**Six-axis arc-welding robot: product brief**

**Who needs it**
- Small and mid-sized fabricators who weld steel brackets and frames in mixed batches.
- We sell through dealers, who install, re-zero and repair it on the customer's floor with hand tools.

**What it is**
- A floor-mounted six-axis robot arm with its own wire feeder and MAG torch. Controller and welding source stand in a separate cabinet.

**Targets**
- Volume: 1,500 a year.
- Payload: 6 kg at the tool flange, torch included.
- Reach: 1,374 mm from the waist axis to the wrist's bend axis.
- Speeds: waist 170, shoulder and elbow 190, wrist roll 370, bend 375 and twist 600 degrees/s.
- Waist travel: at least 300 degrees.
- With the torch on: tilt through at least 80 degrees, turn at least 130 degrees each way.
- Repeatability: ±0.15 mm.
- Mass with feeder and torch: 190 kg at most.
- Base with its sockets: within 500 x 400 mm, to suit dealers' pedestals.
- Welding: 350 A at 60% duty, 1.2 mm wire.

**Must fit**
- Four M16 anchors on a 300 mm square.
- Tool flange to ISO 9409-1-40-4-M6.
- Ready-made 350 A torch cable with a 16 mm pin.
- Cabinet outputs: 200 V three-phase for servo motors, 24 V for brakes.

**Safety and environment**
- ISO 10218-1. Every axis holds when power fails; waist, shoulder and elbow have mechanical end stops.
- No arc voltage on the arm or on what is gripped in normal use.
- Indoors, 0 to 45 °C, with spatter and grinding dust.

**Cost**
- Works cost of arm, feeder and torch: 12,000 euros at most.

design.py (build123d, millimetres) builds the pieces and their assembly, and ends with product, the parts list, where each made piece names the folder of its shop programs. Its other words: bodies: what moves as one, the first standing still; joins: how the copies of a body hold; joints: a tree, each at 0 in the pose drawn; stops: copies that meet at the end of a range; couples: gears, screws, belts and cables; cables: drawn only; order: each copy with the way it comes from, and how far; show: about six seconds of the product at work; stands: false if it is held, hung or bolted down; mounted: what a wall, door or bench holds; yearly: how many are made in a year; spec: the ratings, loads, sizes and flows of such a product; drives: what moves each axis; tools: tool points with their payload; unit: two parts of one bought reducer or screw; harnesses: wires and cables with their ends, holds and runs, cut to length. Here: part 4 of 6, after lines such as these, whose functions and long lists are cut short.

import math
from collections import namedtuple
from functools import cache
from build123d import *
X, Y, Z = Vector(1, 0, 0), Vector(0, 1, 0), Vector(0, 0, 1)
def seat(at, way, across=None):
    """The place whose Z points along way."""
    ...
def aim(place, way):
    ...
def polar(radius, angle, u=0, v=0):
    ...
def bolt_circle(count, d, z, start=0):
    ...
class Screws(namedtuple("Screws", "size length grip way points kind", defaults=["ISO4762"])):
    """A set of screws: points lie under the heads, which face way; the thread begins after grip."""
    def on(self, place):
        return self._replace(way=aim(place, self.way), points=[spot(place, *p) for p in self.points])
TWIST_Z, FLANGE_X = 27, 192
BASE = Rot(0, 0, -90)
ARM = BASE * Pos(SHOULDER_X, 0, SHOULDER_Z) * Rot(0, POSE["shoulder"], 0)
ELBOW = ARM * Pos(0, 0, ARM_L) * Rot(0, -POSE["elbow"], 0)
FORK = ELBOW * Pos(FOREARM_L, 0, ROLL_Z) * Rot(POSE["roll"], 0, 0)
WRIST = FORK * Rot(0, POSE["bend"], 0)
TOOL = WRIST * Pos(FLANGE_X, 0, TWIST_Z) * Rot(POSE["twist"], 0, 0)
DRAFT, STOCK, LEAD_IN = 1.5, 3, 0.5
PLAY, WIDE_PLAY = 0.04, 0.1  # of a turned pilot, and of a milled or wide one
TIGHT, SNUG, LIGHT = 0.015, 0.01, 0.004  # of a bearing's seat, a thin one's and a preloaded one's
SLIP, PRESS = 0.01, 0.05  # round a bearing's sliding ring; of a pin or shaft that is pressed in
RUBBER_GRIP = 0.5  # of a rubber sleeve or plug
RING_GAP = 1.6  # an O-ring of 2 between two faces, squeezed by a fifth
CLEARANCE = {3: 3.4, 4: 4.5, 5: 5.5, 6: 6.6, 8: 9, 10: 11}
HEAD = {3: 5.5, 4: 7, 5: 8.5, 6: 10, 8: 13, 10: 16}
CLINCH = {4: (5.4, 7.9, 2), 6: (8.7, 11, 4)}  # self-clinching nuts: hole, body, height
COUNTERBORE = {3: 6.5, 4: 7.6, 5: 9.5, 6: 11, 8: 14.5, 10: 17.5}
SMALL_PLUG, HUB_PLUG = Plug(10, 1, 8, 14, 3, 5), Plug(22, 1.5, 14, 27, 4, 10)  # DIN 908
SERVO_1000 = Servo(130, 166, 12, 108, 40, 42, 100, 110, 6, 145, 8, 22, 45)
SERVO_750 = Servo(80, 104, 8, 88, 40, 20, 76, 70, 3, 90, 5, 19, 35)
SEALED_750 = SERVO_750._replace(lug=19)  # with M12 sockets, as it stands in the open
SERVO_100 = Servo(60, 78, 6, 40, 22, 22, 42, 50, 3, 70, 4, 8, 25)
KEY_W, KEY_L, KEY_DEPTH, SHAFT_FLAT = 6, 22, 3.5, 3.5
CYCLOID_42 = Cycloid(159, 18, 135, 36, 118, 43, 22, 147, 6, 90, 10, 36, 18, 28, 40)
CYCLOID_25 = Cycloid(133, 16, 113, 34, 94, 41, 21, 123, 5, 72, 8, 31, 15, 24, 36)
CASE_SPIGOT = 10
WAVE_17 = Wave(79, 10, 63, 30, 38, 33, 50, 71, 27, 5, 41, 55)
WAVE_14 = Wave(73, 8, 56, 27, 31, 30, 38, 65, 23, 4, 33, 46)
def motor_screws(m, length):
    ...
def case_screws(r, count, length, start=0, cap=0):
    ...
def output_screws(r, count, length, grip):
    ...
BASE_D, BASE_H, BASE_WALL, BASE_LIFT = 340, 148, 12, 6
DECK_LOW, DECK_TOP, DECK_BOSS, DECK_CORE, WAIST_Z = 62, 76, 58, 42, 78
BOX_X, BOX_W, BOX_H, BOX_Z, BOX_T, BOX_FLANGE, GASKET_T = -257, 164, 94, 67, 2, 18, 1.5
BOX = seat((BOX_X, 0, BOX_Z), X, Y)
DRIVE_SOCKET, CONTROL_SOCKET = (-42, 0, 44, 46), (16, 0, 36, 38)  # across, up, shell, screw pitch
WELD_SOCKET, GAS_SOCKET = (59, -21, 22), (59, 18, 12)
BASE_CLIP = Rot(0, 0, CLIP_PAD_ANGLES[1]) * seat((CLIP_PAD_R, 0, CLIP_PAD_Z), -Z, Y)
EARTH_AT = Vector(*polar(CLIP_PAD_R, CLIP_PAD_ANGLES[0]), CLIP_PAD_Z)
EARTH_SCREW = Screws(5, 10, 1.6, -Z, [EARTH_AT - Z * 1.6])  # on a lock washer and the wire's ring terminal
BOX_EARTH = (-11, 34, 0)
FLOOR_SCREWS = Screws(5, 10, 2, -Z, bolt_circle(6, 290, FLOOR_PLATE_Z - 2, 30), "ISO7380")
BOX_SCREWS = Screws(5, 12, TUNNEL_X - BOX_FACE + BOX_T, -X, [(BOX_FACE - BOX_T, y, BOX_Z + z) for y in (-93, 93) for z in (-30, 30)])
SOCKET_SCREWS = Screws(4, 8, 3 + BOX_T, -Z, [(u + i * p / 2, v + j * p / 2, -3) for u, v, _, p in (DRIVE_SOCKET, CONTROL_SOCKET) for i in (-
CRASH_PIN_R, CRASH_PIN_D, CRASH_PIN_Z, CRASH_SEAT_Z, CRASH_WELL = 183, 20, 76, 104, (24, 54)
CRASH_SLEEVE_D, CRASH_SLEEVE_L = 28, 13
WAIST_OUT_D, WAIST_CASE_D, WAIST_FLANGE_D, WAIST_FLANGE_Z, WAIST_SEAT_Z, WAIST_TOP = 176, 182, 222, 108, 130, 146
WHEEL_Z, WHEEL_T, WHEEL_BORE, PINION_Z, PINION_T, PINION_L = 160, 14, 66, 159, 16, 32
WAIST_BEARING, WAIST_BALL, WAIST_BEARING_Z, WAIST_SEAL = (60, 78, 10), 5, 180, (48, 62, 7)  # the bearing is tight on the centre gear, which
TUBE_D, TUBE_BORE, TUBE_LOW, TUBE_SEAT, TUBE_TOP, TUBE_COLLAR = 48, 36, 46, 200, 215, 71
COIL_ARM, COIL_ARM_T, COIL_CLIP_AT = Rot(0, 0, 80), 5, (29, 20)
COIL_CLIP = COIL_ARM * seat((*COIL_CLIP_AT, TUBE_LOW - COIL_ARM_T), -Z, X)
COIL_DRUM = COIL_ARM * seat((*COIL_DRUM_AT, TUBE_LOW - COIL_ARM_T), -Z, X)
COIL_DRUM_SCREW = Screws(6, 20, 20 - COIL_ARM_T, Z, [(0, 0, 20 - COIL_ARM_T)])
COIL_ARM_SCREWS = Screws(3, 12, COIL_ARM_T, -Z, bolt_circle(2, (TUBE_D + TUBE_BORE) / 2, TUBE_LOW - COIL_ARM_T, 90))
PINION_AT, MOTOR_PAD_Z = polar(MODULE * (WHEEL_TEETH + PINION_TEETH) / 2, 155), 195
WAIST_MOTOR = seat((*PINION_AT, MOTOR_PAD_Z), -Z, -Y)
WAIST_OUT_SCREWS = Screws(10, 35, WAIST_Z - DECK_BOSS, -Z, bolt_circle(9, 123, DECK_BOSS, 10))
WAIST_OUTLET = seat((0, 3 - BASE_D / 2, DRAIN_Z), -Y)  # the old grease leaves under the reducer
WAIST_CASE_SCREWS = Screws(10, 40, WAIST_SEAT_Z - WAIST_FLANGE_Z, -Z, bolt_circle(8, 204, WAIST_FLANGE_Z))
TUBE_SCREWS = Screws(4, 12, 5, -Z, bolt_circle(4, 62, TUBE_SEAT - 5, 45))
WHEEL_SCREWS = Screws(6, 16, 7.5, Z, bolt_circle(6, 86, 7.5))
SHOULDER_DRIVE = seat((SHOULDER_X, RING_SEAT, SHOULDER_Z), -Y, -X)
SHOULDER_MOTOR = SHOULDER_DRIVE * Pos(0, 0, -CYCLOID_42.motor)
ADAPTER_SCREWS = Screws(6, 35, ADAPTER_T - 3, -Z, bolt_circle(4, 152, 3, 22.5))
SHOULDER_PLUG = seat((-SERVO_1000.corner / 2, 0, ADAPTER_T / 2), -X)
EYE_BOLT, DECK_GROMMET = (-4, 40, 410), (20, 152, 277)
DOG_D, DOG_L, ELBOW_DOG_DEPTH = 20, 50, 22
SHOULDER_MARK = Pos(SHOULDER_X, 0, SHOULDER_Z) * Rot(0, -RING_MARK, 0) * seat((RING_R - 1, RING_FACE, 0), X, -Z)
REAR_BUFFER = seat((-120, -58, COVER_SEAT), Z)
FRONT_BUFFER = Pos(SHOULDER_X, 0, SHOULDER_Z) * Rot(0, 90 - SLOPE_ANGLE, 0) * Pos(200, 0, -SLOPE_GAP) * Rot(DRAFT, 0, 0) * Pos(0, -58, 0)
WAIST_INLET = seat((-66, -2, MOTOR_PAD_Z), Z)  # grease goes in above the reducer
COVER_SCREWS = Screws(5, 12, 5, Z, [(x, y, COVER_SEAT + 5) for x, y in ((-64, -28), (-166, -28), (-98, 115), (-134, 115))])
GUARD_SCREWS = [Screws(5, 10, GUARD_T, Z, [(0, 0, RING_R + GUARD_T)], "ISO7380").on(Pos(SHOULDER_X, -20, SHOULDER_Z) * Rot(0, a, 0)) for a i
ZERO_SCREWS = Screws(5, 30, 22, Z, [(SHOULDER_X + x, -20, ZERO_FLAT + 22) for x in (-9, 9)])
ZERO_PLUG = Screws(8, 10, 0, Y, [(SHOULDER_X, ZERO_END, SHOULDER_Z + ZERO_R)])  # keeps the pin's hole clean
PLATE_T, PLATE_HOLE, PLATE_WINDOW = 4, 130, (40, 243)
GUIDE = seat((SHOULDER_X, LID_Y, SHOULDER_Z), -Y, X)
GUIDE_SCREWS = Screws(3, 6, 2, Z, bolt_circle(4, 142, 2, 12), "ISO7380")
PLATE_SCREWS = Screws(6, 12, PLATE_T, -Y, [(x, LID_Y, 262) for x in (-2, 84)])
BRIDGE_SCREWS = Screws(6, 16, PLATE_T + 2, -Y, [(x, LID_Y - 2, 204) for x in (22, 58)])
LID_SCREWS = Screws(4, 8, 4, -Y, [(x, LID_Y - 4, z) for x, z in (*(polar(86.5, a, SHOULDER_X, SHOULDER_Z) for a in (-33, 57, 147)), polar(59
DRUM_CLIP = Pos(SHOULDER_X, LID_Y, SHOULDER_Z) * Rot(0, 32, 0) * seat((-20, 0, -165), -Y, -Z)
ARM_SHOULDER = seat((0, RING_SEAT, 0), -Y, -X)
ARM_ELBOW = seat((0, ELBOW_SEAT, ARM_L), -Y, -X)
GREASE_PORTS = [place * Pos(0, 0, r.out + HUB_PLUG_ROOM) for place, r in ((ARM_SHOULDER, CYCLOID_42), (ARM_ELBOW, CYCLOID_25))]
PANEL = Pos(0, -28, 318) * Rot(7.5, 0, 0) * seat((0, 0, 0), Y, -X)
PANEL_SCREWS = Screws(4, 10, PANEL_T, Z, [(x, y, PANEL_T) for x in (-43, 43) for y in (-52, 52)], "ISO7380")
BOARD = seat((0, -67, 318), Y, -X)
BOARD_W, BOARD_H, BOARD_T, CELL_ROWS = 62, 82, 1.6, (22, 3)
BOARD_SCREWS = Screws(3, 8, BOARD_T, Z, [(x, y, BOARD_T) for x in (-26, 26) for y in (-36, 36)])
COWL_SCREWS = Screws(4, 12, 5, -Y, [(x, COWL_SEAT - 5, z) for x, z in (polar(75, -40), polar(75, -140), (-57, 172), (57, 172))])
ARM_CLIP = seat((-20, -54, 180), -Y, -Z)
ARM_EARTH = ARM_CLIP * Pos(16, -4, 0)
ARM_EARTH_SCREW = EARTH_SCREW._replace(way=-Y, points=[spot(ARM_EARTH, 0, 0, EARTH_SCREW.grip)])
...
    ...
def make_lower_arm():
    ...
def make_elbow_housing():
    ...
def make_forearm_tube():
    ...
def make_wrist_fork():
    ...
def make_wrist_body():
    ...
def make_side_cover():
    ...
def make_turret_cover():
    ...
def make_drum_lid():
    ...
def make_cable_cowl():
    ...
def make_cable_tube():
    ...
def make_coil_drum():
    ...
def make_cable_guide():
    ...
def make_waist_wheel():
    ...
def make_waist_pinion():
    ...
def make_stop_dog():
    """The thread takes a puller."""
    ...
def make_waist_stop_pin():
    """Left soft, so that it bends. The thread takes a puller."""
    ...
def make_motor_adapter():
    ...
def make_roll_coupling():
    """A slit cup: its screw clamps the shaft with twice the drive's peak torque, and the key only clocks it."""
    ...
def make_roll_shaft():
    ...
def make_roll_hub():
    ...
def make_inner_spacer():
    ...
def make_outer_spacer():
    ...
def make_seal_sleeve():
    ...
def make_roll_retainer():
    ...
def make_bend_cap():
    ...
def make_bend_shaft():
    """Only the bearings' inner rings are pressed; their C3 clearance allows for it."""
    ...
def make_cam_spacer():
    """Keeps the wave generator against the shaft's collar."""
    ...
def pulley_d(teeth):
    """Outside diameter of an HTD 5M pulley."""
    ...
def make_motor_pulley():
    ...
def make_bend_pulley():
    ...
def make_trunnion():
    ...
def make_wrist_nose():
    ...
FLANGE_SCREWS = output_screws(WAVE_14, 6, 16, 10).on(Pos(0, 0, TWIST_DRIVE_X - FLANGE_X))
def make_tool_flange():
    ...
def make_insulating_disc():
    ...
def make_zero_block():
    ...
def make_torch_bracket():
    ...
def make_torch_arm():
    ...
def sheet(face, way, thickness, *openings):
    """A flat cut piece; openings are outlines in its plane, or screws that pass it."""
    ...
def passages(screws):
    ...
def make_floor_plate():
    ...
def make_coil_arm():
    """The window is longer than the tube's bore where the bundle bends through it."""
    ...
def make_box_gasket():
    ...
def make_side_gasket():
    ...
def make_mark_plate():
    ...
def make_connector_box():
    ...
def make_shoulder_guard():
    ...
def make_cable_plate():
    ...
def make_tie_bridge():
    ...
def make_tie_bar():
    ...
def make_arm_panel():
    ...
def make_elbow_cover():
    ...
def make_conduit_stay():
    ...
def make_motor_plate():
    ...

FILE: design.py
def make_battery_board():
    pegs = [disc(2.6, x, y + v) for y in CELL_ROWS for x, v in ((-23, 6), (23.5, -6))]
    return sheet(square(BOARD_W, height=BOARD_H), Z, BOARD_T, *pegs, *(disc(3.2, x, y) for x, y, _ in BOARD_SCREWS.points))


# ---------------------------------------------------------------- bought parts, to their catalogue sizes

def lathe_form(*corners):
    """A round bought part through (diameter, z) or (diameter, z, corner radius)."""
    with BuildPart() as form:
        add(spun(*((c[0] / 2, *c[1:]) for c in corners)))
    return form.part


def ring(bore, d, low, high):
    return lathe_form((bore, low), (d, low), (d, high), (bore, high))


def hexagon(flats, low, height):
    return Solid.extrude(level(low) * outline(*(polar(flats / math.sqrt(3), 60 * k) for k in range(6))), Z * height)


def sockets_for(screws):
    """The tapped holes of a bought unit."""
    return [rod(screws.size, Vector(p) - screws.way * screws.grip, -screws.way, thread_depth(screws)) for p in screws.points]


@cache
def screw(kind, size, length):
    shank = [(0, -length), (0.8 * size, -length), (size, 0.1 * size - length), (size, 0)]
    head = {"ISO4762": [(HEAD[size], 0), (HEAD[size], 0.9 * size), (0.9 * HEAD[size], size), (0, size)],
            "ISO7380": [(1.9 * size, 0), (1.72 * size, 0.22 * size), (0.8 * size, 0.55 * size), (0, 0.55 * size)], "ISO4026": [(0, 0)]}[kind]
    with BuildPart() as part:
        add(lathe_form(*shank, *head))
        cut(hexagon(size * (0.8 if kind == "ISO4762" else 0.5), head[-1][1] - 0.4 * size, size))
    return part.part


@cache
def inner_ring(bore, d, width):
    track = bore + 0.32 * (d - bore)
    return lathe_form((bore, 0, 0.4), (track, 0), (track, width), (bore, width, 0.4))


@cache
def outer_ring(bore, d, width):
    track = bore + 0.32 * (d - bore) + 0.1
    return lathe_form((track, 0), (d, 0, 0.4), (d, width, 0.4), (track, width))


def centre_ring(inner):
    """The deep-groove bearing's row of balls, drawn in one with the inner ring, keeps the sliding outer ring in its seat"""
    bore, d, width = WAIST_BEARING
    with BuildPart() as half:
        add(inner_ring(bore, d, width) if inner else outer_ring(bore, d, width))
        with Locations((0, 0, width / 2)):
            Torus((bore + d) / 4, WAIST_BALL / 2 + (0 if inner else 0.05), mode=Mode.ADD if inner else Mode.SUBTRACT)
    return half.part


def lip_seal(shaft, d, width):
    return lathe_form((shaft + 1.5, 0), (d, 0), (d, width), (d - 2.4, width), (d - 2.4, 1.5), (shaft + 3.5, 1.5), (shaft + 2.5, width - 1), (shaft - 0.3, width - 1), (shaft - 0.3, width - 2))


def o_ring(bore, cord=2):
    with BuildPart() as seal:
        Torus((bore + cord) / 2, cord / 2)
    return seal.part


def o_groove(bore, face, way=1):
    """For a cord of 2, squeezed by a quarter."""
    return ring(bore - 0.8, bore + 4.8, *sorted((face, face - 1.5 * way)))


def key_outline(width, length):
    return hull((0, (width - length) / 2, width / 2), (0, (length - width) / 2, width / 2))

@cache
def key(width, length):
    """DIN 6885 A, standing on X = 0 and lying along Z."""
    with BuildPart() as bar:
        extrude(front(0) * key_outline(width, length), width, dir=X)
    return bar.part


def key_place(m):
    return Pos(m.shaft / 2 - KEY_DEPTH, 0, m.reach - KEY_L / 2 - 3)


def servo_shell(m, low, high):
    """The square case, with its corners fluted for the screws."""
    with BuildPart() as shell:
        extrude(level(low) * square(m.square), high - low, dir=Z)
        add(rod(m.corner, (0, 0, low), Z, high - low), mode=Mode.INTERSECT)
        flute = HEAD[m.screw] / 2 + 1.5
        cut(*(Rot(0, 0, 45 + 90 * k) * slab(level(low) * hull((m.circle / 2, 0, flute), (m.circle / 2 + 14, 0, flute + 7)), Z, min(high, -m.flange) - low) for k in range(4)))
    return shell.part


@cache
def servo_stator(m):
    with BuildPart() as case:
        add([servo_shell(m, -m.stator, 0), lathe_form((0, 0), (m.spigot - PLAY, 0), (m.spigot - PLAY, m.step - LEAD_IN), (m.spigot - 1, m.step), (0, m.step))])
        cut(rod(m.shaft + 5.1, (0, 0, -m.stator), Z, m.stator + m.step), rod(m.square / 2 + 1, (0, 0, 5 - m.stator), Z, m.stator - m.flange - 5))
        cut(*passages(motor_screws(m, 0)), o_groove(m.spigot + 2, 0))
    return case.part


@cache
def servo_rotor(m):
    journal, drum, back = m.shaft + 5, m.square / 2, -m.stator - m.brake + 4
    with BuildPart() as rotor:
        add(lathe_form((0, back), (journal, back), (journal, back + 6), (drum + 8, back + 6), (drum + 8, back + 10), (journal, back + 10), (journal, 5.1 - m.stator), (drum, 5.1 - m.stator),
                       (drum, -m.flange - 0.1), (journal, -m.flange - 0.1), (journal, m.step + 1), (m.shaft - PLAY / 2, m.step + 1), (m.shaft - PLAY / 2, m.reach - LEAD_IN), (m.shaft - 1, m.reach), (0, m.reach)))
        cut(rod(DRAW_SCREW[m], (0, 0, m.reach), -Z, 2.5 * DRAW_SCREW[m]))
        cut(slab(level(m.step + 1) * oblong(SHAFT_FLAT, -5, 6, 5), Z, m.reach) if m is SERVO_100 else key_place(m) * key(KEY_W, KEY_L))
    return rotor.part


DRAW_SCREW = {SERVO_1000: 6, SERVO_750: 5, SEALED_750: 5, SERVO_100: 3}


def servo_sockets(m):
    """Mouth and way out of the power socket and of the encoder socket."""
    back = -m.stator - m.brake
    if m is SERVO_100:
        return [(Vector(8, y, back - m.encoder), -Z) for y in (-8, 8)]
    if m is SERVO_1000:
        return [(Vector(m.square / 2 + m.lug, 0, back + z), X) for z in (26, -21)]
    return [(Vector((m.square + m.lug) / 2, y, back), Z) for y in (-9, 9)]


def plug_socket(mouth, way, width, height, depth):
    return slab(seat(mouth, way, Y) * square(width, height=height), -way, depth)


@cache
def servo_brake(m):
    back = -m.stator - m.brake
    with BuildPart() as brake:
        add(servo_shell(m, back, -m.stator))
        cut(rod(m.shaft + 5.1, (0, 0, back + 3), Z, m.brake), rod(m.square / 2 + 9, (0, 0, back + 9.8), Z, 4.4))
        if m is SERVO_1000:
            mouth, way = servo_sockets(m)[0]
            add(rod(27, mouth, -way, 15))
            cut(rod(21, mouth, -way, 3))
    return brake.part


@cache
def servo_encoder(m):
    back = -m.stator - m.brake
    end = back - m.encoder
    with BuildPart() as cap:
        if m is SERVO_100:
            add(lathe_form((0, back), (m.cap, back), (m.cap, end, 2), (0, end)))
        else:
            add(lathe_form((0, back), (m.cap + 2, back), (m.cap, end + 7, 4), (0.66 * m.cap, end + 6), (0.6 * m.cap, end, 2), (0, end)))
            add(slab(level(end + 6) * oblong(m.cap / 2 - 8, -18, m.square / 2 + m.lug, 18, 3), Z, m.encoder - 6))
        power, signal = servo_sockets(m)
        if m is SERVO_1000:
            cut(rod(17, signal[0], -signal[1], 3))
        elif m is SEALED_750:
            cut(*(slab(seat(mouth, way) * disc(12, bore=8.2), -way, 9) for mouth, way in (power, signal)))
        else:
            cut(plug_socket(*power, *((10, 7, 6) if m is SERVO_100 else (14, 9.7, 9))), plug_socket(*signal, 11.1, 6.6, 6))
    return cap.part


def cycloid_case(r):
    with BuildPart() as case:
        add(lathe_form((r.out_d + 0.2, -CASE_SPIGOT), (r.body_d - 1, -CASE_SPIGOT), (r.body_d - PLAY, LEAD_IN - CASE_SPIGOT), (r.body_d - PLAY, 0), (r.flange_d, 0), (r.flange_d, r.flange), (r.body_d, r.flange), (r.body_d, r.body),
                       (r.out_d + 0.2, r.body), (r.out_d + 0.2, 24), (r.out_d + 8.2, 24), (r.out_d + 8.2, 0), (r.out_d + 0.2, 0)))
        cut(*passages(case_screws(r, 16, 0, 11.25)))
    return case.part


def cycloid_output(r, m):
    step = m.reach - r.motor + 6
    with BuildPart() as carrier:
        add(lathe_form((r.sleeve + 1, -r.back), (r.out_d - 12, -r.back), (r.out_d - 12, -10), (r.out_d, -10), (r.out_d, 0.05), (r.out_d + 8, 0.05), (r.out_d + 8, 23.95), (r.out_d - PLAY, 23.95),
                       (r.out_d - PLAY, r.out - LEAD_IN), (r.out_d - 1, r.out), (r.stem + 0.4, r.out), (r.stem + 0.4, step), (r.sleeve + 1, step)))
        cut(*sockets_for(output_screws(r, 9, 25, 10)), o_groove(r.out_circle - 26, r.out))
    return carrier.part


def cycloid_input(r, m):
    low, end = m.step + 1 - r.motor, m.reach - r.motor
    with BuildPart() as gear:
        add(lathe_form((m.shaft, low), (r.sleeve, low), (r.sleeve, end + 5), (r.stem, end + 5), (r.stem, r.stem_end), (CLEARANCE[DRAW_SCREW[m]], r.stem_end),
                       (CLEARANCE[DRAW_SCREW[m]], end + 0.5), (m.shaft, end + 0.5)))
        cut(slab(level(low) * oblong(0, -KEY_W / 2, m.shaft / 2 + 2.8, KEY_W / 2), Z, end - low))
    return gear.part


def waist_case():
    bore = WAIST_OUT_D - 15.8
    with BuildPart() as case:
        add(lathe_form((bore, 88), (WAIST_CASE_D, 88), (WAIST_CASE_D, WAIST_FLANGE_Z), (WAIST_FLANGE_D, WAIST_FLANGE_Z), (WAIST_FLANGE_D, WAIST_SEAT_Z), (WAIST_CASE_D - WIDE_PLAY, WAIST_SEAT_Z),
                       (WAIST_CASE_D - WIDE_PLAY, WAIST_TOP - LEAD_IN), (WAIST_CASE_D - 1, WAIST_TOP), (bore, WAIST_TOP), (bore, 134), (bore + 10, 134), (bore + 10, 100), (bore, 100)))
        cut(*passages(WAIST_CASE_SCREWS), o_groove(185, WAIST_SEAT_Z))
    return case.part


def waist_output():
    d = WAIST_OUT_D - 16
    with BuildPart() as carrier:
        add(lathe_form((57, WAIST_Z), (WAIST_OUT_D - 1, WAIST_Z), (WAIST_OUT_D - WIDE_PLAY, WAIST_Z + LEAD_IN), (WAIST_OUT_D - WIDE_PLAY, 87), (d, 87), (d, 100.05), (d + 10, 100.05), (d + 10, 133.95), (d, 133.95),
                       (d, WAIST_TOP), (79.2, WAIST_TOP), (79.2, 127.9), (57, 127.9)))
        cut(*sockets_for(WAIST_OUT_SCREWS), o_groove(90, WAIST_Z, -1))
        cut(*(rod(8, p, Z, WAIST_TOP - WAIST_Z) for p in bolt_circle(3, 78, WAIST_Z, 90)))  # the grease's ways past the cranks
    return carrier.part


def waist_centre_gear():
    journal, _, width = WAIST_BEARING
    with BuildPart() as gear:
        add(lathe_form((52, 128), (79, 128), (79, 148), (100, 148), (100, WHEEL_Z), (WHEEL_BORE - PLAY, WHEEL_Z), (WHEEL_BORE - PLAY, WAIST_BEARING_Z - 1), (WHEEL_BORE - 2, WAIST_BEARING_Z),
                       (journal + TIGHT, WAIST_BEARING_Z), (journal + TIGHT, WAIST_BEARING_Z + width, LEAD_IN), (52, WAIST_BEARING_Z + width)))
        cut(*sockets_for(WHEEL_SCREWS.on(Pos(0, 0, WHEEL_Z))))
    return gear.part


@cache
def wave_case(r):
    with BuildPart() as case:
        add(lathe_form((r.cam + 2.4, -3), (r.pilot - 1, -3), (r.pilot - PLAY, -2.5), (r.pilot - PLAY, 0), (r.flange_d, 0), (r.flange_d, r.flange), (r.body_d - PLAY, r.flange), (r.body_d - PLAY, r.body - LEAD_IN),
                       (r.body_d - 1, r.body), (r.out_d + 0.2, r.body), (r.out_d + 0.2, r.body - 2), (r.cam + 8.2, r.body - 2), (r.cam + 8.2, r.body - 9), (r.cam + 2.4, r.body - 9)))
        cut(*passages(case_screws(r, 6, 0, 30 * (r is WAVE_17))), o_groove(r.seal, 0, -1))
    return case.part


@cache
def wave_flexspline(r):
    centre = TAIL_BEARING[1] + SLIP if r is WAVE_17 else 8
    with BuildPart() as cup:
        add(lathe_form((r.cam + 0.2, 0), (r.cam + 2.2, 0), (r.cam + 2.2, r.body - 8.95), (r.cam + 8, r.body - 8.95), (r.cam + 8, r.body - 2.05), (r.out_d - PLAY, r.body - 2.05),
                       (r.out_d - PLAY, r.out - 0.3), (r.out_d - 0.6, r.out), (centre, r.out), (centre, r.body - 8), (r.cam + 0.2, r.body - 8)))
        cut(*sockets_for(output_screws(r, 6, 16, 8)))
    return cup.part


@cache
def wave_generator(r, end=0):
    """With end, its bore stops there and a screw draws it onto the motor's shaft."""
    top = end + 3.5 if end else CAM_TOP
    with BuildPart() as cam:
        add(lathe_form((3.4, -2), (16, -2), (16, 0), (r.cam, 0), (r.cam, 8), (16, 8), (16, top), (3.4, top)))
        cut(slab(level(-2) * disc(8), Z, (end or top) + 2) & slab(level(-2) * oblong(-5, -5, SHAFT_FLAT, 5), Z, 30))
    return cam.part


def bend_belt():
    wheels = [(0, 0, pulley_d(LARGE_TEETH) / 2), (BEND_MOTOR_X, 0, pulley_d(SMALL_TEETH) / 2)]
    return sheet(side(BELT_Y) * hull(*((u, v, r + 1.7) for u, v, r in wheels)), Y, BELT_W, side(BELT_Y) * hull(*wheels))


def screw_plug(p=SMALL_PLUG):
    with BuildPart() as plug:
        add(lathe_form((0, -p.length), (p.d, -p.length), (p.d, 0), (p.collar, 0), (p.collar, p.head), (0, p.head)))
        cut(hexagon(p.key, -2, p.head + 2))
    return plug.part


def eye_bolt():
    """DIN 580 M12."""
    with BuildPart() as bolt:
        add(lathe_form((0, -20.5), (12, -20.5), (12, 0), (30, 0), (28, 8), (14, 12), (0, 12)))
        with Locations(Pos(0, 0, 27.5) * Rot(0, 90, 0)):
            Torus(21, 6)
    return bolt.part


def round_buffer(d, height):
    return lathe_form((0, -10), (8, -10), (8, 0), (d, 0), (d - 4, height, 4), (0, height))


def clip_centre(d):
    return (0, 20, d / 2 + 2.5) if d > 8 else (0, 10, d / 2 + 1.5)


@cache
def cable_clip(d):
    """A rubber-lined P-clip on the screw at the origin; the bundle runs along X."""
    (_, reach, height), (half, hole) = clip_centre(d), (7.5, 6.6) if d > 8 else (4.5, 4.5)
    with BuildPart() as clip:
        extrude(front(0) * disc(2 * height - 0.2, reach, height), half, both=True)
        extrude(oblong(-half, -half, half, reach), 2, dir=Z)
        cut(rod(d, (-half, reach, height), X, 2 * half), rod(hole, (0, 0, 0), Z, 2))
    return clip.part


def lead_post():
    with BuildPart() as post:
        add([hexagon(7, -POST_L, POST_L), rod(POST_SCREW.size, (0, 0, -POST_L), -Z, POST_STUD)])
        cut(*sockets_for(POST_SCREW))
    return post.part


def grommet(bore, hole, wall, collar=5):
    return lathe_form((bore, 3, 1), (hole + collar, 3, 1), (hole + collar, 0), (hole, 0), (hole, -wall), (bore, -wall))


def hatch_plug():
    return lathe_form((0, -6), (HATCH_D + RUBBER_GRIP, -6), (HATCH_D + RUBBER_GRIP, 0), (HATCH_D + 2, 0), (HATCH_D + 1, 1.5), (0, 1.5))


def screw_bush():
    return lathe_form((5.2, 0.2 - CHANNEL_T), (SCREW_BUSH_D, 0.2 - CHANNEL_T), (SCREW_BUSH_D, 0), (11, 0), (11, BUSH_COLLAR), (5.2, BUSH_COLLAR))


def conduit_gland():
    with BuildPart() as body:
        add([lathe_form((0, -8), (25, -8), (25, 0), (38, 0), (38, 24, 2), (0, 24)), hexagon(40, 0, 5)])
        cut(rod(19, (0, 0, -8), Z, 32), rod(CONDUIT_D, (0, 0, 3), Z, 21))
    return body.part


def outlet(way, d, bore, length, half):
    """A flanged fitting that leads a cable out at a slant."""
    with BuildPart() as body:
        add(rod(d, way * -d, way, length + d))
        split(bisect_by=Plane.XY)
        extrude(oblong(1 - d, -half - 5, d / way.Z / 2 + 8, half + 5, 6), 4, dir=Z)
        cut(rod(min(bore, 22), way * -d, way, length + d), rod(bore, way * length, -way, 22), *(rod(4.5, (-14, v, 0), Z, 4) for v in (-half, half)))
    return body.part


def receptacle(socket):
    """A square-flanged circular receptacle; its crimp contacts click in from behind."""
    _, _, d, pitch = socket
    with BuildPart() as shell:
        extrude(level(-3) * square(pitch + 10, 4), 3, dir=Z)
        add(lathe_form((0, 12), (d, 12), (d, -20), (d - 4, -20), (d - 4, -6), (0, -6)))
        cut(*(rod(4.5, (i * pitch / 2, j * pitch / 2, -3), Z, 3) for i in (-1, 1) for j in (-1, 1)))
    return shell.part


def bulkhead(thread, bore, outside, inside):
    return lathe_form((bore, -outside), (thread + 2, -outside), (thread + 2, -5), (thread + 8, -5), (thread + 8, 0), (thread, 0), (thread, inside), (bore, inside))


def clinch_nut(size):
    shank, body, height = CLINCH[size]
    return lathe_form((size, -0.9), (shank, -0.9), (shank, 0), (body, 0), (body, height), (size, height))


def hex_nut(thread, flats, height=5):
    with BuildPart() as nut:
        add(hexagon(flats, 0, height))
        cut(rod(thread, (0, 0, 0), Z, height))
    return nut.part


def shock_sensor():
    with BuildPart() as sensor:
        add(Pos(SENSOR_X, 0) * lathe_form((0, SENSOR_LOW), (SENSOR_D, SENSOR_LOW), (SENSOR_D, 18), (SENSOR_D - 5, 19), (SENSOR_D - 5, 22), (SENSOR_D, 23), (SENSOR_D, 43), (SENSOR_D - 3, 44),
                                           (SENSOR_D + 2, 47), (SENSOR_D + 2, SENSOR_TOP, 1), (0, SENSOR_TOP)))
        add([rod(4 - SLIP, (*p, SENSOR_LOW - 4), Z, SENSOR_TOP - SENSOR_LOW + 8) for p in SENSOR_PINS])
        cut(*sockets_for(SENSOR_TOP_SCREWS), *sockets_for(SENSOR_LOW_SCREWS))
    return sensor.part


def torch_handle():
    with BuildPart() as handle:
        add(ruled(level(HANDLE_Z) * square(32, 12), level(82) * oblong(-18, -18, 16, 18, 11), level(96) * oblong(-19, -20, 42, 20, 8), level(128) * oblong(-19, -20, 42, 20, 8), level(134) * oblong(-18, -18, 30, 18, 12)))
        add(lathe_form((0, 130), (35, 130), (34, 148, 2), (0, 148)))
        add(rod(9, (32, 0, 128), Z, 22))
        cut(rod(16, (0, 0, HANDLE_Z), Z, 20), rod(8, (0, 0, HANDLE_Z), Z, 80), rod(26, (0, 0, 136), Z, 12))
    return handle.part


BOOT_END = Pos(0, 0, 148) * Rot(0, -12, 0) * Pos(0, 0, 88)


def torch_boot():
    with BuildPart() as boot:
        add([rod(26, (0, 0, 136), Z, 12), ruled(level(148) * disc(31), BOOT_END * disc(24))])
        add([BOOT_END * rod(26 + 0.08 * back, (0, 0, -back), -Z, 4) for back in range(4, 60, 9)])
        cut(rod(8, (0, 0, 136), Z, 12), ruled(level(148) * disc(8), BOOT_END * disc(8)))
    return boot.part


FEEDER_PLUG, PLUG_L, PLUG_BOOT_L, PLUG_PIN_L = seat((BLOCK_TO, 0, WIRE_Z), X, Z), 166, 105, 76


def feeder_plug():
    """The torch cable's red end, with the pin that reaches the feed rolls."""
    pin, (neck, length) = TORCH_PLUG_D - PLAY / 2, PLUG_NECK
    with BuildPart() as plug:
        add(lathe_form((2, -PLUG_PIN_L), (4, -PLUG_PIN_L), (8, -64), (8, -48), (pin, -47), (pin, 0), (neck, 0), (neck, length), (41, length, 3), (42, 56), (48, 62, 3), (48, 136, 40), (41, PLUG_L, 2),
                       (30, PLUG_L), (30, PLUG_L - 14), (2, PLUG_L - 14)))
        cut(*(rod(8, (u, -30, z), Y, 13) for u, z in ((-8, 31), (-10, 146))))
    return plug.part


def plug_boot():
    end = PLUG_L + PLUG_BOOT_L
    return lathe_form((2, PLUG_L - 14), (30, PLUG_L - 14), (30, PLUG_L), (37, PLUG_L), (36, PLUG_L + 8), (32, PLUG_L + 10), (24, end), (2, end))


FEED_AXIS = seat((ROLL_X, 0, WIRE_Z - ROLL_D / 2), Y, X)
PRESS_AXIS = seat((ROLL_X, 0, WIRE_Z + ROLL_D / 2), Y, X)


def feed_motor():
    """A disc-armature gear motor with its encoder."""
    roll, socket = (ROLL_X, WIRE_Z - ROLL_D / 2), seat(FEED_SOCKET, -Y, X)
    with BuildPart() as motor:
        add(slab(side(FRAME_BACK) * hull((*roll, 33), (*FEED_MOTOR_AT, 28)), -Y, GEARBOX_T, 2))
        add(seat((FEED_MOTOR_AT[0], FRAME_BACK - GEARBOX_T + 2, FEED_MOTOR_AT[1]), -Y) * lathe_form((0, 0), (92, 0, 4), (100, 20), (120, 22), (120, 32), (104, 34), (96, 46, 4), (62, 48), (56, 84, 4), (0, 84)))
        add(FEED_AXIS * rod(30 - PLAY, (0, 0, FRAME_BACK), Z, 10))
        add(slab(socket * square(17, 1, height=11), Y, 6))
        cut(FEED_AXIS * rod(14.1, (0, 0, FRAME_BACK - 20), Z, 30), *sockets_for(FEED_MOTOR_SCREWS), slab(socket * square(13, height=7), Y, 6))
    return motor.part


def feed_shaft():
    with BuildPart() as shaft:
        add(lathe_form((0, FRAME_BACK - 19.9), (14, FRAME_BACK - 19.9), (14, -6), (10 - PLAY / 2, -6), (10 - PLAY / 2, 5.5), (4, 5.5), (4, -7), (0, -7)))
        cut(Pos(3.2, 0, 0) * key(3, 10))
    return shaft.part


def gas_valve():
    with BuildPart() as valve:
        extrude(square(30, 2, height=24), 24, dir=Z)
        add(lathe_form((0, 24), (23, 24), (23, 38, 2), (0, 38)))
        add([rod(11, (0, -12, 13), -Y, 14), rod(11, (15, 0, 13), X, 12)])
        add(slab(front(-15) * square(10, 1, 0, 31), X, 6))
        cut(*sockets_for(VALVE_SCREWS), plug_socket((-15, 0, 31), -X, 4, 7, 6))
    return valve.part


def swivel_ring(inner):
    bore, d, width = SWIVEL_BEARING
    race = [(38, 0), (38, 3), (44, width / 2), (38, width - 3), (38, width)]
    with BuildPart() as half:
        if inner:
            add(Pos(0, 0, -SWIVEL_SUNK) * lathe_form((bore, 0, 0.5), *race, (bore, width, 0.5)))
            cut(*sockets_for(PIVOT_SCREWS))
        else:
            add(Pos(0, 0, -SWIVEL_SUNK) * lathe_form((d - SLIP, 0, 0.5), *((across + 0.1, z) for across, z in race), (d - SLIP, width, 0.5)))
            cut(*passages(SWIVEL_SCREWS), *(rod(COUNTERBORE[3], p, Z, width) for p in SWIVEL_SCREWS.points))
    return half.part


def fuse_holder():
    with BuildPart() as holder:
        extrude(square(FUSE_L, 2, height=FUSE_D), FUSE_D, dir=Z)
        extrude(oblong(-5, -17, 5, 0, 2), FUSE_SCREW.grip, dir=Z)
        cut(*passages(FUSE_SCREW))
    return holder.part


def conduit_coupling():
    return lathe_form((2, -58), (15, -58, 1), (15, -40), (22, -38, 1), (22, -16, 1), (17, -14), (17, -6), (22, -6), (22, 0), (12, 0), (12, 12), (2, 12))


# ---------------------------------------------------------------- places and fasteners

ROLL, TWIST = ELBOW * ROLL_LINE, WRIST * TWIST_LINE
GUN, FEED, PIVOT = TOOL * TORCH, ELBOW * FEEDER, ELBOW * SWIVEL
MESH = Rot(0, 0, 155)
MOTORS = {"Waist": (SERVO_750, BASE * WAIST_MOTOR), "Shoulder": (SERVO_1000, BASE * SHOULDER_MOTOR), "Elbow": (SEALED_750, ELBOW * ELBOW_MOTOR),
          "Roll": (SERVO_100, ELBOW * ROLL_MOTOR), "Bend": (SERVO_100, FORK * BEND_MOTOR), "Twist": (SERVO_100, TWIST * TWIST_MOTOR)}
WAIST_ROTOR = BASE * seat(WAIST_MOTOR.position, -Z, aim(MESH, X))
BEND_INPUT = FORK * BEND_DRIVE * Rot(0, 0, 180)
SMALL_PULLEY = FORK * seat((BEND_MOTOR_X, BELT_Y - 0.5, 0), Y, X)
LARGE_PULLEY = FORK * seat((0, BELT_Y + BELT_W + 0.5, 0), -Y, -X)
LEVER_AXIS = seat((LEVER_PIN[0], 0, LEVER_PIN[1]), Y)
CONDUIT_COUPLING = seat((UPRIGHT_X, 0, WIRE_Z), X)
BASE_BUNDLE, ARM_BUNDLE, WELD_BUNDLE, WRIST_BUNDLE, TWIST_BUNDLE, FEEDER_BUNDLE = 22, 21, 18, 7.5, 5, 6


def single(size, length, at, way, kind="ISO4762"):
    return Screws(size, length, 0, way, [at], kind)


# All screws and the knob's stud are set with threadlocker, which also seals the elbow motor's four through threads; it is not listed as a join
FASTENERS = {
    "Waist output screw": [(BASE, WAIST_OUT_SCREWS)],
    "Waist case screw": [(BASE, WAIST_CASE_SCREWS)],
    "Tube screw": [(BASE, TUBE_SCREWS)],
    "Coil arm screw": [(BASE * COIL_ARM, COIL_ARM_SCREWS)],
    "Coil drum screw": [(BASE * COIL_DRUM, COIL_DRUM_SCREW)],
    "Floor plate screw": [(BASE, FLOOR_SCREWS)],
    "Earth screw": [(BASE, EARTH_SCREW), (ARM, ARM_EARTH_SCREW)],
    "Box screw": [(BASE, BOX_SCREWS)],
    "Receptacle screw": [(BASE * BOX, SOCKET_SCREWS)],
    "Clip screw": [(place, single(6, 10, (0, 0, 2), Z)) for place in (BASE * BASE_CLIP, ARM * ARM_CLIP, BASE * DRUM_CLIP)],
    "Stay clip screw": [(place, single(6, 8, (0, 0, 2), Z)) for place in (ELBOW * STAY_CLIP, FEED * LEAD_CLIP, BASE * COIL_CLIP)],
    "Small clip screw": [(place, single(4, 8, (0, 0, 2), Z)) for place in (FORK * FORK_CLIP, FEED * FEEDER_CLIP, FORK * TWIST_CLIP, WRIST * POST_CLIP)],
    "Wheel screw": [(BASE * MESH * Pos(0, 0, WHEEL_Z), WHEEL_SCREWS)],
    "Pinion screw": [(BASE, single(5, 12, (*PINION_AT, PINION_Z - 3), -Z))],
    "Waist motor screw": [(BASE * WAIST_MOTOR, motor_screws(SERVO_750, 16))],
    "Turret cover screw": [(BASE, COVER_SCREWS)],
    "Shoulder case screw": [(BASE * SHOULDER_DRIVE, case_screws(CYCLOID_42, 16, 30, 11.25))],
    "Shoulder output screw": [(ARM * ARM_SHOULDER, output_screws(CYCLOID_42, 9, 25, 10))],
    "Adapter screw": [(BASE * SHOULDER_MOTOR, ADAPTER_SCREWS)],
    "Shoulder motor screw": [(BASE * SHOULDER_MOTOR, motor_screws(SERVO_1000, 25))],
    "Shoulder draw screw": [(BASE * SHOULDER_DRIVE, single(6, 35, (0, 0, CYCLOID_42.stem_end), Z))],
    "Guard screw": [(BASE, s) for s in GUARD_SCREWS],
    "Zero block screw": [(BASE, ZERO_SCREWS)],
    "Zero hole screw": [(BASE, ZERO_PLUG)],
    "Cable plate screw": [(BASE, PLATE_SCREWS)],
    "Guide screw": [(BASE * GUIDE, GUIDE_SCREWS)],
    "Bridge screw": [(BASE, BRIDGE_SCREWS)],
    "Lid screw": [(BASE, LID_SCREWS)],
    "Cowl screw": [(ARM, COWL_SCREWS)],
    "Outlet screw": [(ARM, OUTLET_SCREWS)],
    "Board screw": [(ARM * BOARD, BOARD_SCREWS)],
    "Panel screw": [(ARM * PANEL, PANEL_SCREWS)],
    "Elbow case screw": [(ELBOW * ELBOW_DRIVE, case_screws(CYCLOID_25, 16, 25, 11.25))],
    "Elbow output screw": [(ARM * ARM_ELBOW, output_screws(CYCLOID_25, 9, 25, 10))],
    "Elbow motor screw": [(ELBOW * ELBOW_MOTOR, motor_screws(SERVO_750, 20))],
    "Elbow draw screw": [(ELBOW * ELBOW_DRIVE, single(5, 35, (0, 0, CYCLOID_25.stem_end), Z))],
    "Elbow cover screw": [(ELBOW, BACK_SCREWS)],
    "Tie bar screw": [(ELBOW, TIE_BAR_SCREWS)],
    "Stay screw": [(ELBOW, STAY_SCREWS)],
    "Roll case screw": [(ELBOW * ROLL_DRIVE, case_screws(WAVE_17, 6, 20, 30))],
    "Roll output screw": [(ROLL, ROLL_OUT_SCREWS)],
    "Coupling screw": [(ROLL, COUPLING_SCREW)],
    "Roll motor screw": [(ELBOW * ROLL_MOTOR, motor_screws(SERVO_100, 14))],
    "Cam screw": [(MOTORS[axis][1], single(3, 10, (0, 0, SERVO_100.reach + 3.5), Z)) for axis in ("Roll", "Twist")],
    "Forearm screw": [(ROLL, FOREARM_SCREWS)],
    "Retainer screw": [(ROLL, RETAINER_SCREWS)],
    "Fork screw": [(FORK * FORK_LINE, FORK_SCREWS)],
    "Bend case screw": [(FORK * BEND_DRIVE, BEND_CASE_SCREWS)],
    "Bend output screw": [(WRIST * BEND_DRIVE, output_screws(WAVE_17, 6, 16, 8))],
    "Bend motor screw": [(FORK * BEND_MOTOR, motor_screws(SERVO_100, 10))],
    "Motor plate screw": [(FORK * BEND_MOTOR, MOTOR_PLATE_SCREWS)],
    "Pulley set screw": [(place, single(4, 6, (SHAFT_FLAT + 6, 0, (BELT_W + 1) / 2), X, "ISO4026")) for place in (SMALL_PULLEY, LARGE_PULLEY)],
    "Trunnion screw": [(FORK * TRUNNION, TRUNNION_SCREWS)],
    "Side cover screw": [(FORK, SIDE_COVER_SCREWS), (FORK * OTHER_SIDE, SIDE_COVER_SCREWS)],
    "Nose screw": [(TWIST, NOSE_SCREWS)],
    "Twist case screw": [(TWIST * TWIST_DRIVE, case_screws(WAVE_14, 6, 16))],
    "Twist motor screw": [(TWIST * TWIST_MOTOR, motor_screws(SERVO_100, 14))],
    "Flange screw": [(TOOL * FLANGE, FLANGE_SCREWS)],
    "Disc screw": [(TOOL * FLANGE, DISC_SCREWS)],
    "Bracket screw": [(TOOL * FLANGE, BRACKET_SCREWS)],
    "Lug screw": [(TOOL, LUG_SCREWS)],
    "Sensor screw": [(GUN, SENSOR_TOP_SCREWS)],
    "Sensor plate screw": [(GUN, SENSOR_LOW_SCREWS)],
    "Clamp screw": [(GUN, CLAMP_SCREWS)],
    "Swivel screw": [(PIVOT, SWIVEL_SCREWS)],
    "Pivot screw": [(PIVOT, PIVOT_SCREWS)],

    "Channel screw": [(FEED, CHANNEL_SCREWS)],
    "Frame screw": [(FEED, FRAME_SCREWS)],
    "Feed motor screw": [(FEED, FEED_MOTOR_SCREWS)],
    "Upright screw": [(FEED, UPRIGHT_SCREWS)],
    "Valve screw": [(FEED * VALVE, VALVE_SCREWS)],
    "Lead stay screw": [(FEED, LEAD_STAY_SCREWS)],
    "Power block screw": [(FEED, BLOCK_SCREWS)],
    "Power screw": [(FEED, POWER_SCREW)],
    "Sense screw": [(FEED, SENSE_SCREW)],
    "Terminal cover screw": [(FEED, HOOD_SCREWS)],
    "Fuse screw": [(FEED * FUSE, FUSE_SCREW)],
    "Feed roll screw": [(FEED * FEED_AXIS, single(4, 12, (0, 0, 8), Z))],
    "Axle screw": [(FEED * PRESS_AXIS, single(6, 20, (0, 0, -6.2), -Z, "ISO7380"))],
    "Lever screw": [(FEED * LEVER_AXIS, single(6, 40, (0, 0, FRAME_LEFT + 5), Z))],
    "Plug clamp screw": [(FEED, PLUG_CLAMP_SCREW)],
}


def fitted(name):
    return [place * seat(p, s.way) * screw(s.kind, s.size, s.length) for place, s in FASTENERS[name] for p in s.points]


def motor(axis, part):
    m, place = MOTORS[axis]
    return place * part(m)


if __name__ == "__main__":
    side_cover, side_gasket, mark_plate = make_side_cover(), make_side_gasket(), make_mark_plate()
    assembly = Compound(children=[
        BASE * make_base(),  # Base-1
        BASE * make_floor_plate(),  # Floor plate-1
        BASE * make_box_gasket(),  # Box gasket-1
        BASE * BOX * make_connector_box(),  # Connector box-1
        *[BASE * BOX * Pos(u, v, BOX_T) * clinch_nut(4) for u, v, _ in SOCKET_SCREWS.points],  # Box nut
        BASE * BOX * Pos(*BOX_EARTH) * ring(0, 5, 0, 10),  # Earth stud-1
        BASE * BOX * Pos(*BOX_EARTH[:2], BOX_T + EARTH_SCREW.grip) * hex_nut(5, 8, 4.7),  # Earth nut-1
        BASE * BOX * Pos(*DRIVE_SOCKET[:2]) * receptacle(DRIVE_SOCKET),  # Drive receptacle-1
        BASE * BOX * Pos(*CONTROL_SOCKET[:2]) * receptacle(CONTROL_SOCKET),  # Control receptacle-1
        BASE * BOX * Pos(*WELD_SOCKET[:2]) * bulkhead(22, 0, 18, 14),  # Welding socket-1
        BASE * BOX * Pos(*WELD_SOCKET[:2], BOX_T) * hex_nut(22, 27),  # Welding socket nut-1
        BASE * BOX * Pos(*GAS_SOCKET[:2]) * bulkhead(12, 4, 20, 14),  # Gas inlet-1
        BASE * BOX * Pos(*GAS_SOCKET[:2], BOX_T) * hex_nut(12, 17),  # Bulkhead nut-1
        BASE * Pos(-CRASH_PIN_R, 0, CRASH_PIN_Z) * make_waist_stop_pin(),  # Waist stop pin-1
        BASE * Pos(-CRASH_PIN_R, 0, BASE_H) * ring(CRASH_PIN_D - RUBBER_GRIP, CRASH_SLEEVE_D, -CRASH_SLEEVE_L, 0),  # Waist buffer-1
        *[BASE * place * cable_clip(BASE_BUNDLE) for place in (BASE_CLIP, COIL_CLIP)],  # Base cable clip
        *[place * ring(5.3, 10, 1, EARTH_SCREW.grip) for place in (BASE * seat(EARTH_AT, -Z), BASE * BOX * Pos(*BOX_EARTH[:2], BOX_T), ARM * ARM_EARTH)],  # Earth lock washer
        BASE * make_cable_tube(),  # Cable tube-1
        BASE * COIL_ARM * make_coil_arm(),  # Coil arm-1
        BASE * COIL_DRUM * make_coil_drum(),  # Coil drum-1
        BASE * Pos(0, 0, TUBE_TOP) * grommet(TUBE_BORE - 4, TUBE_BORE, 8),  # Tube bush-1
        BASE * Pos(0, 0, TUBE_SEAT + RING_GAP / 2) * o_ring(TUBE_D),  # Tube O-ring-1
        BASE * waist_output(),  # Waist reducer carrier-1
        BASE * waist_case(),  # Waist reducer case-1
        BASE * MESH * waist_centre_gear(),  # Waist reducer centre gear-1
        BASE * Pos(0, 0, WAIST_Z + 0.75) * o_ring(90),  # Waist carrier O-ring-1
        BASE * Pos(0, 0, WAIST_SEAT_Z - 0.75) * o_ring(185),  # Waist case O-ring-1
        BASE * MESH * Pos(0, 0, WHEEL_Z) * make_waist_wheel(),  # Waist wheel-1
        BASE * Pos(0, 0, WAIST_BEARING_Z) * centre_ring(True),  # Centre bearing inner-1
        BASE * Pos(0, 0, WAIST_BEARING_Z) * centre_ring(False),  # Centre bearing outer-1
        BASE * Pos(0, 0, DECK_BOSS) * lip_seal(*WAIST_SEAL),  # Waist seal-1
        BASE * make_turret(),  # Turret-1
        motor("Waist", servo_stator),  # Waist stator-1
        WAIST_ROTOR * servo_rotor(SERVO_750),  # Waist rotor-1
        motor("Waist", servo_brake),  # Waist brake-1
        motor("Waist", servo_encoder),  # Waist encoder-1
        BASE * WAIST_MOTOR * Pos(0, 0, -0.75) * o_ring(72),  # Motor O-ring-1
        WAIST_ROTOR * key_place(SERVO_750) * key(KEY_W, KEY_L),  # Motor key-1
        BASE * Pos(*PINION_AT, PINION_Z) * MESH * make_waist_pinion(),  # Waist pinion-1
        BASE * Pos(*PINION_AT, PINION_Z) * ring(5.5, 25, -3, 0),  # Pinion washer-1
        *[place * screw_plug() for place in (BASE * WAIST_INLET, BASE * WAIST_OUTLET, BASE * SHOULDER_MOTOR * SHOULDER_PLUG, ELBOW * ELBOW_PLUG)],  # Grease plug
        BASE * make_turret_cover(),  # Turret cover-1
        BASE * Pos(*EYE_BOLT) * eye_bolt(),  # Eye bolt-1
        *[place * mark_plate for place in (BASE * SHOULDER_MARK, *(ELBOW * mark for mark in ELBOW_MARKS))],  # Mark plate
        BASE * REAR_BUFFER * round_buffer(40, 60),  # Rear buffer-1
        BASE * FRONT_BUFFER * round_buffer(40, 20),  # Front buffer-1
        BASE * Pos(*DECK_GROMMET) * grommet(7, 25, 12),  # Deck grommet-1
        BASE * SHOULDER_DRIVE * cycloid_case(CYCLOID_42),  # Shoulder reducer case-1
        ARM * ARM_SHOULDER * cycloid_output(CYCLOID_42, SERVO_1000),  # Shoulder reducer carrier-1
        BASE * SHOULDER_DRIVE * cycloid_input(CYCLOID_42, SERVO_1000),  # Shoulder reducer input gear-1
        ARM * ARM_SHOULDER * Pos(0, 0, CYCLOID_42.out - 0.75) * o_ring(CYCLOID_42.out_circle - 26),  # Shoulder carrier O-ring-1
        BASE * SHOULDER_DRIVE * Pos(0, 0, -CASE_SPIGOT - RING_GAP / 2) * o_ring(CYCLOID_42.body_d - 5),  # Shoulder case O-ring-1
        BASE * SHOULDER_MOTOR * make_motor_adapter(),  # Motor adapter-1
        motor("Shoulder", servo_stator),  # Shoulder stator-1
        motor("Shoulder", servo_rotor),  # Shoulder rotor-1
        motor("Shoulder", servo_brake),  # Shoulder brake-1
        motor("Shoulder", servo_encoder),  # Shoulder encoder-1
        BASE * SHOULDER_MOTOR * Pos(0, 0, -0.75) * o_ring(112),  # Shoulder motor O-ring-1
        BASE * SHOULDER_MOTOR * key_place(SERVO_1000) * key(KEY_W, KEY_L),  # Motor key-2
        BASE * make_shoulder_guard(),  # Shoulder guard-1
        BASE * make_zero_block(),  # Zero block-1
        BASE * make_cable_plate(),  # Cable plate-1
        BASE * GUIDE * make_cable_guide(),  # Cable guide-1
        BASE * seat(DRUM_CLIP.position + Y * PLATE_T, Y) * clinch_nut(6),  # Plate nut-1
        BASE * make_tie_bridge(),  # Tie bridge-1
        BASE * DRUM_CLIP * cable_clip(ARM_BUNDLE),  # Arm cable clip-1
        BASE * make_drum_lid(),  # Drum lid-1
        ARM * make_lower_arm(),  # Lower arm-1
        *[ARM * port * screw_plug(HUB_PLUG) for port in GREASE_PORTS],  # Hub plug
        ARM * make_cable_cowl(),  # Cable cowl-1
        ARM * ARM_CLIP * cable_clip(ARM_BUNDLE),  # Arm cable clip-2
        ARM * BOARD * make_battery_board(),  # Battery board-1
        ARM * PANEL * make_arm_panel(),  # Arm panel-1
        ARM * CONDUIT_OUTLET * outlet(CONDUIT_WAY, 38, CONDUIT_D, 56, 27),  # Conduit outlet-1
        ARM * WELD_OUTLET * outlet(WELD_WAY, 25, WELD_BUNDLE, 30, 17),  # Welding cable outlet-1
        ELBOW * ELBOW_DRIVE * cycloid_case(CYCLOID_25),  # Elbow reducer case-1
        ARM * ARM_ELBOW * cycloid_output(CYCLOID_25, SERVO_750),  # Elbow reducer carrier-1
        ELBOW * ELBOW_DRIVE * cycloid_input(CYCLOID_25, SERVO_750),  # Elbow reducer input gear-1
        ARM * ARM_ELBOW * Pos(0, 0, CYCLOID_25.out - 0.75) * o_ring(CYCLOID_25.out_circle - 26),  # Elbow carrier O-ring-1
        ELBOW * ELBOW_DRIVE * Pos(0, 0, -CASE_SPIGOT - RING_GAP / 2) * o_ring(CYCLOID_25.body_d - 5),  # Elbow case O-ring-1
        ELBOW * make_elbow_housing(),  # Elbow housing-1
        ELBOW * ELBOW_DOG * Pos(0, 0, -ELBOW_DOG_DEPTH) * make_stop_dog(),  # Stop dog-1
        ELBOW * ELBOW_DOG * ring(DOG_D - RUBBER_GRIP, ELBOW_BUFFER_D, 0, 25),  # Elbow buffer-1
        motor("Elbow", servo_stator),  # Elbow stator-1
        motor("Elbow", servo_rotor),  # Elbow rotor-1
        motor("Elbow", servo_brake),  # Elbow brake-1
        motor("Elbow", servo_encoder),  # Elbow encoder-1
        ELBOW * ELBOW_MOTOR * Pos(0, 0, -0.75) * o_ring(72),  # Motor O-ring-2
        ELBOW * ELBOW_MOTOR * key_place(SERVO_750) * key(KEY_W, KEY_L),  # Motor key-3
        ELBOW * CONDUIT_INLET * conduit_gland(),  # Conduit gland-1
        ELBOW * make_tie_bar(),  # Tie bar-1
        ROLL * ROLL_GROMMET * grommet(WRIST_BUNDLE, 10, GROMMET_L, 3),  # Roll grommet-1
        FORK * FORK_CLIP * cable_clip(WRIST_BUNDLE),  # Fork cable clip-1
        *[place * cable_clip(TWIST_BUNDLE) for place in (FORK * TWIST_CLIP, WRIST * POST_CLIP)],  # Twist lead clip
        WRIST * POST_CLIP * lead_post(),  # Lead post-1
        FEED * FEEDER_CLIP * cable_clip(FEEDER_BUNDLE),  # Feeder cable clip-1
        ELBOW * make_elbow_cover(),  # Elbow cover-1
        ELBOW * make_conduit_stay(),  # Conduit stay-1
        ELBOW * STAY_CLIP * cable_clip(12),  # Conduit clip-1
        motor("Roll", servo_stator),  # Roll stator-1
        motor("Roll", servo_rotor),  # Roll rotor-1
        motor("Roll", servo_brake),  # Roll brake-1
        motor("Roll", servo_encoder),  # Roll encoder-1
        ELBOW * ROLL_DRIVE * wave_case(WAVE_17),  # Roll circular spline-1
        ELBOW * ROLL_DRIVE * wave_flexspline(WAVE_17),  # Roll flexspline-1
        *[place * Pos(0, 0, 0.75) * o_ring(WAVE_17.seal) for place in (ELBOW * ROLL_DRIVE, FORK * BEND_DRIVE)],  # Spline O-ring
        *[MOTORS[axis][1] * Pos(0, 0, -0.75) * o_ring(SERVO_100.spigot + 2) for axis in ("Roll", "Twist")],  # Wrist motor O-ring
        ELBOW * ROLL_DRIVE * wave_generator(WAVE_17, ROLL_WALL[0] + SERVO_100.reach - ROLL_WALL[1]),  # Roll wave generator-1
        ROLL * make_forearm_tube(),  # Forearm tube-1
        *[place * hatch_plug() for place in (ROLL * COUPLING_HATCH, *(FORK * hatch for hatch in FORK_HATCHES))],  # Hatch plug
        ROLL * make_roll_coupling(),  # Roll coupling-1
        ROLL * make_roll_shaft(),  # Roll shaft-1
        *[ROLL * place * key(SHAFT_KEY_W, SHAFT_KEY_L) for place in SHAFT_KEYS],  # Shaft key
        ROLL * make_roll_hub(),  # Roll hub-1
        *[ROLL * Pos(0, 0, x) * inner_ring(*ROLL_BEARING) for x in ROLL_BEARING_X],  # Roll bearing inner
        *[ROLL * Pos(0, 0, x) * outer_ring(*ROLL_BEARING) for x in ROLL_BEARING_X],  # Roll bearing outer
        ROLL * Pos(0, 0, ROLL_BEARING_X[0] + ROLL_BEARING[2]) * make_inner_spacer(),  # Inner spacer-1
        ROLL * Pos(0, 0, ROLL_BEARING_X[0] + ROLL_BEARING[2] + SPACER_RELIEF / 2) * make_outer_spacer(),  # Outer spacer-1
        ROLL * Pos(0, 0, ROLL_STACK_END) * make_seal_sleeve(),  # Seal sleeve-1
        ROLL * make_roll_retainer(),  # Roll retainer-1
        ROLL * Pos(0, 0, TUBE_END + RETAINER_T - ROLL_SEAL[2]) * lip_seal(*ROLL_SEAL),  # Roll seal-1
        FORK * make_wrist_fork(),  # Wrist fork-1
        *[FORK * place * side_gasket for place in (Pos(), OTHER_SIDE)],  # Side gasket
        *[FORK * place * Pos(0, SIDE_GAP, 0) * side_cover for place in (Pos(), OTHER_SIDE)],  # Side cover
        motor("Bend", servo_stator),  # Bend stator-1
        motor("Bend", servo_rotor),  # Bend rotor-1
        motor("Bend", servo_brake),  # Bend brake-1
        motor("Bend", servo_encoder),  # Bend encoder-1
        FORK * BEND_MOTOR * make_motor_plate(),  # Motor plate-1
        SMALL_PULLEY * make_motor_pulley(),  # Motor pulley-1
        LARGE_PULLEY * make_bend_pulley(),  # Bend pulley-1
        FORK * bend_belt(),  # Bend belt-1
        BEND_INPUT * make_bend_shaft(),  # Bend shaft-1
        BEND_INPUT * make_cam_spacer(),  # Cam spacer-1
        BEND_INPUT * Pos(0, 0, -4 - INPUT_BEARING[2]) * inner_ring(*INPUT_BEARING),  # Input bearing inner-1
        BEND_INPUT * Pos(0, 0, -4 - INPUT_BEARING[2]) * outer_ring(*INPUT_BEARING),  # Input bearing outer-1
        BEND_INPUT * Pos(0, 0, TAIL_AT) * inner_ring(*TAIL_BEARING),  # Tail bearing inner-1
        BEND_INPUT * Pos(0, 0, TAIL_AT) * outer_ring(*TAIL_BEARING),  # Tail bearing outer-1
        FORK * BEND_DRIVE * make_bend_cap(),  # Bend cap-1
        FORK * BEND_DRIVE * wave_case(WAVE_17),  # Bend circular spline-1
        WRIST * BEND_DRIVE * wave_flexspline(WAVE_17),  # Bend flexspline-1
        BEND_INPUT * wave_generator(WAVE_17),  # Bend wave generator-1
        FORK * TRUNNION * make_trunnion(),  # Trunnion-1
        FORK * seat((0, 1 - WRIST_Y, 0), Y) * inner_ring(*TRUNNION_BEARING),  # Trunnion bearing inner-1
        FORK * seat((0, 1 - WRIST_Y, 0), Y) * outer_ring(*TRUNNION_BEARING),  # Trunnion bearing outer-1
        WRIST * make_wrist_body(),  # Wrist body-1
        TWIST * make_wrist_nose(),  # Wrist nose-1
        motor("Twist", servo_stator),  # Twist stator-1
        motor("Twist", servo_rotor),  # Twist rotor-1
        motor("Twist", servo_brake),  # Twist brake-1
        motor("Twist", servo_encoder),  # Twist encoder-1
        TWIST * TWIST_DRIVE * wave_case(WAVE_14),  # Twist circular spline-1
        TWIST * TWIST_DRIVE * Pos(0, 0, 0.75) * o_ring(WAVE_14.seal),  # Twist spline O-ring-1
        TOOL * FLANGE * Pos(0, 0, TWIST_DRIVE_X - FLANGE_X) * wave_flexspline(WAVE_14),  # Twist flexspline-1
        TWIST * TWIST_DRIVE * Rot(0, 0, 180) * wave_generator(WAVE_14, TWIST_MOTOR_X + SERVO_100.reach - TWIST_DRIVE_X),  # Twist wave generator-1
        TWIST * Pos(0, 0, NOSE_END - TWIST_SEAL[2]) * lip_seal(*TWIST_SEAL),  # Twist seal-1
        TOOL * FLANGE * make_tool_flange(),  # Tool flange-1
        TOOL * FLANGE * Pos(*FLANGE_DOWEL[:2], FLANGE_FACE - 7) * ring(0, 6, 0, 16),  # Flange dowel-1
        TOOL * FLANGE * make_insulating_disc(),  # Insulating disc-1
        *[TOOL * FLANGE * Pos(*p) * ring(6.4, 11, -DISC_WASHER, 0) for p in DISC_SCREWS.points],  # Disc washer
        TOOL * make_torch_bracket(),  # Torch bracket-1
        TOOL * FLANGE * Pos(*BRACKET_DOWEL[:2], DISC_TOP - 6) * ring(0, 5, 0, 12),  # Bracket dowel-1
        *[TOOL * seat((x, -LUG_T, z), Y) * ring(0, 4, 0, 16) for x, z in LUG_DOWELS],  # Lug dowel
        GUN * make_torch_arm(),  # Torch arm-1
        GUN * shock_sensor(),  # Shock sensor-1
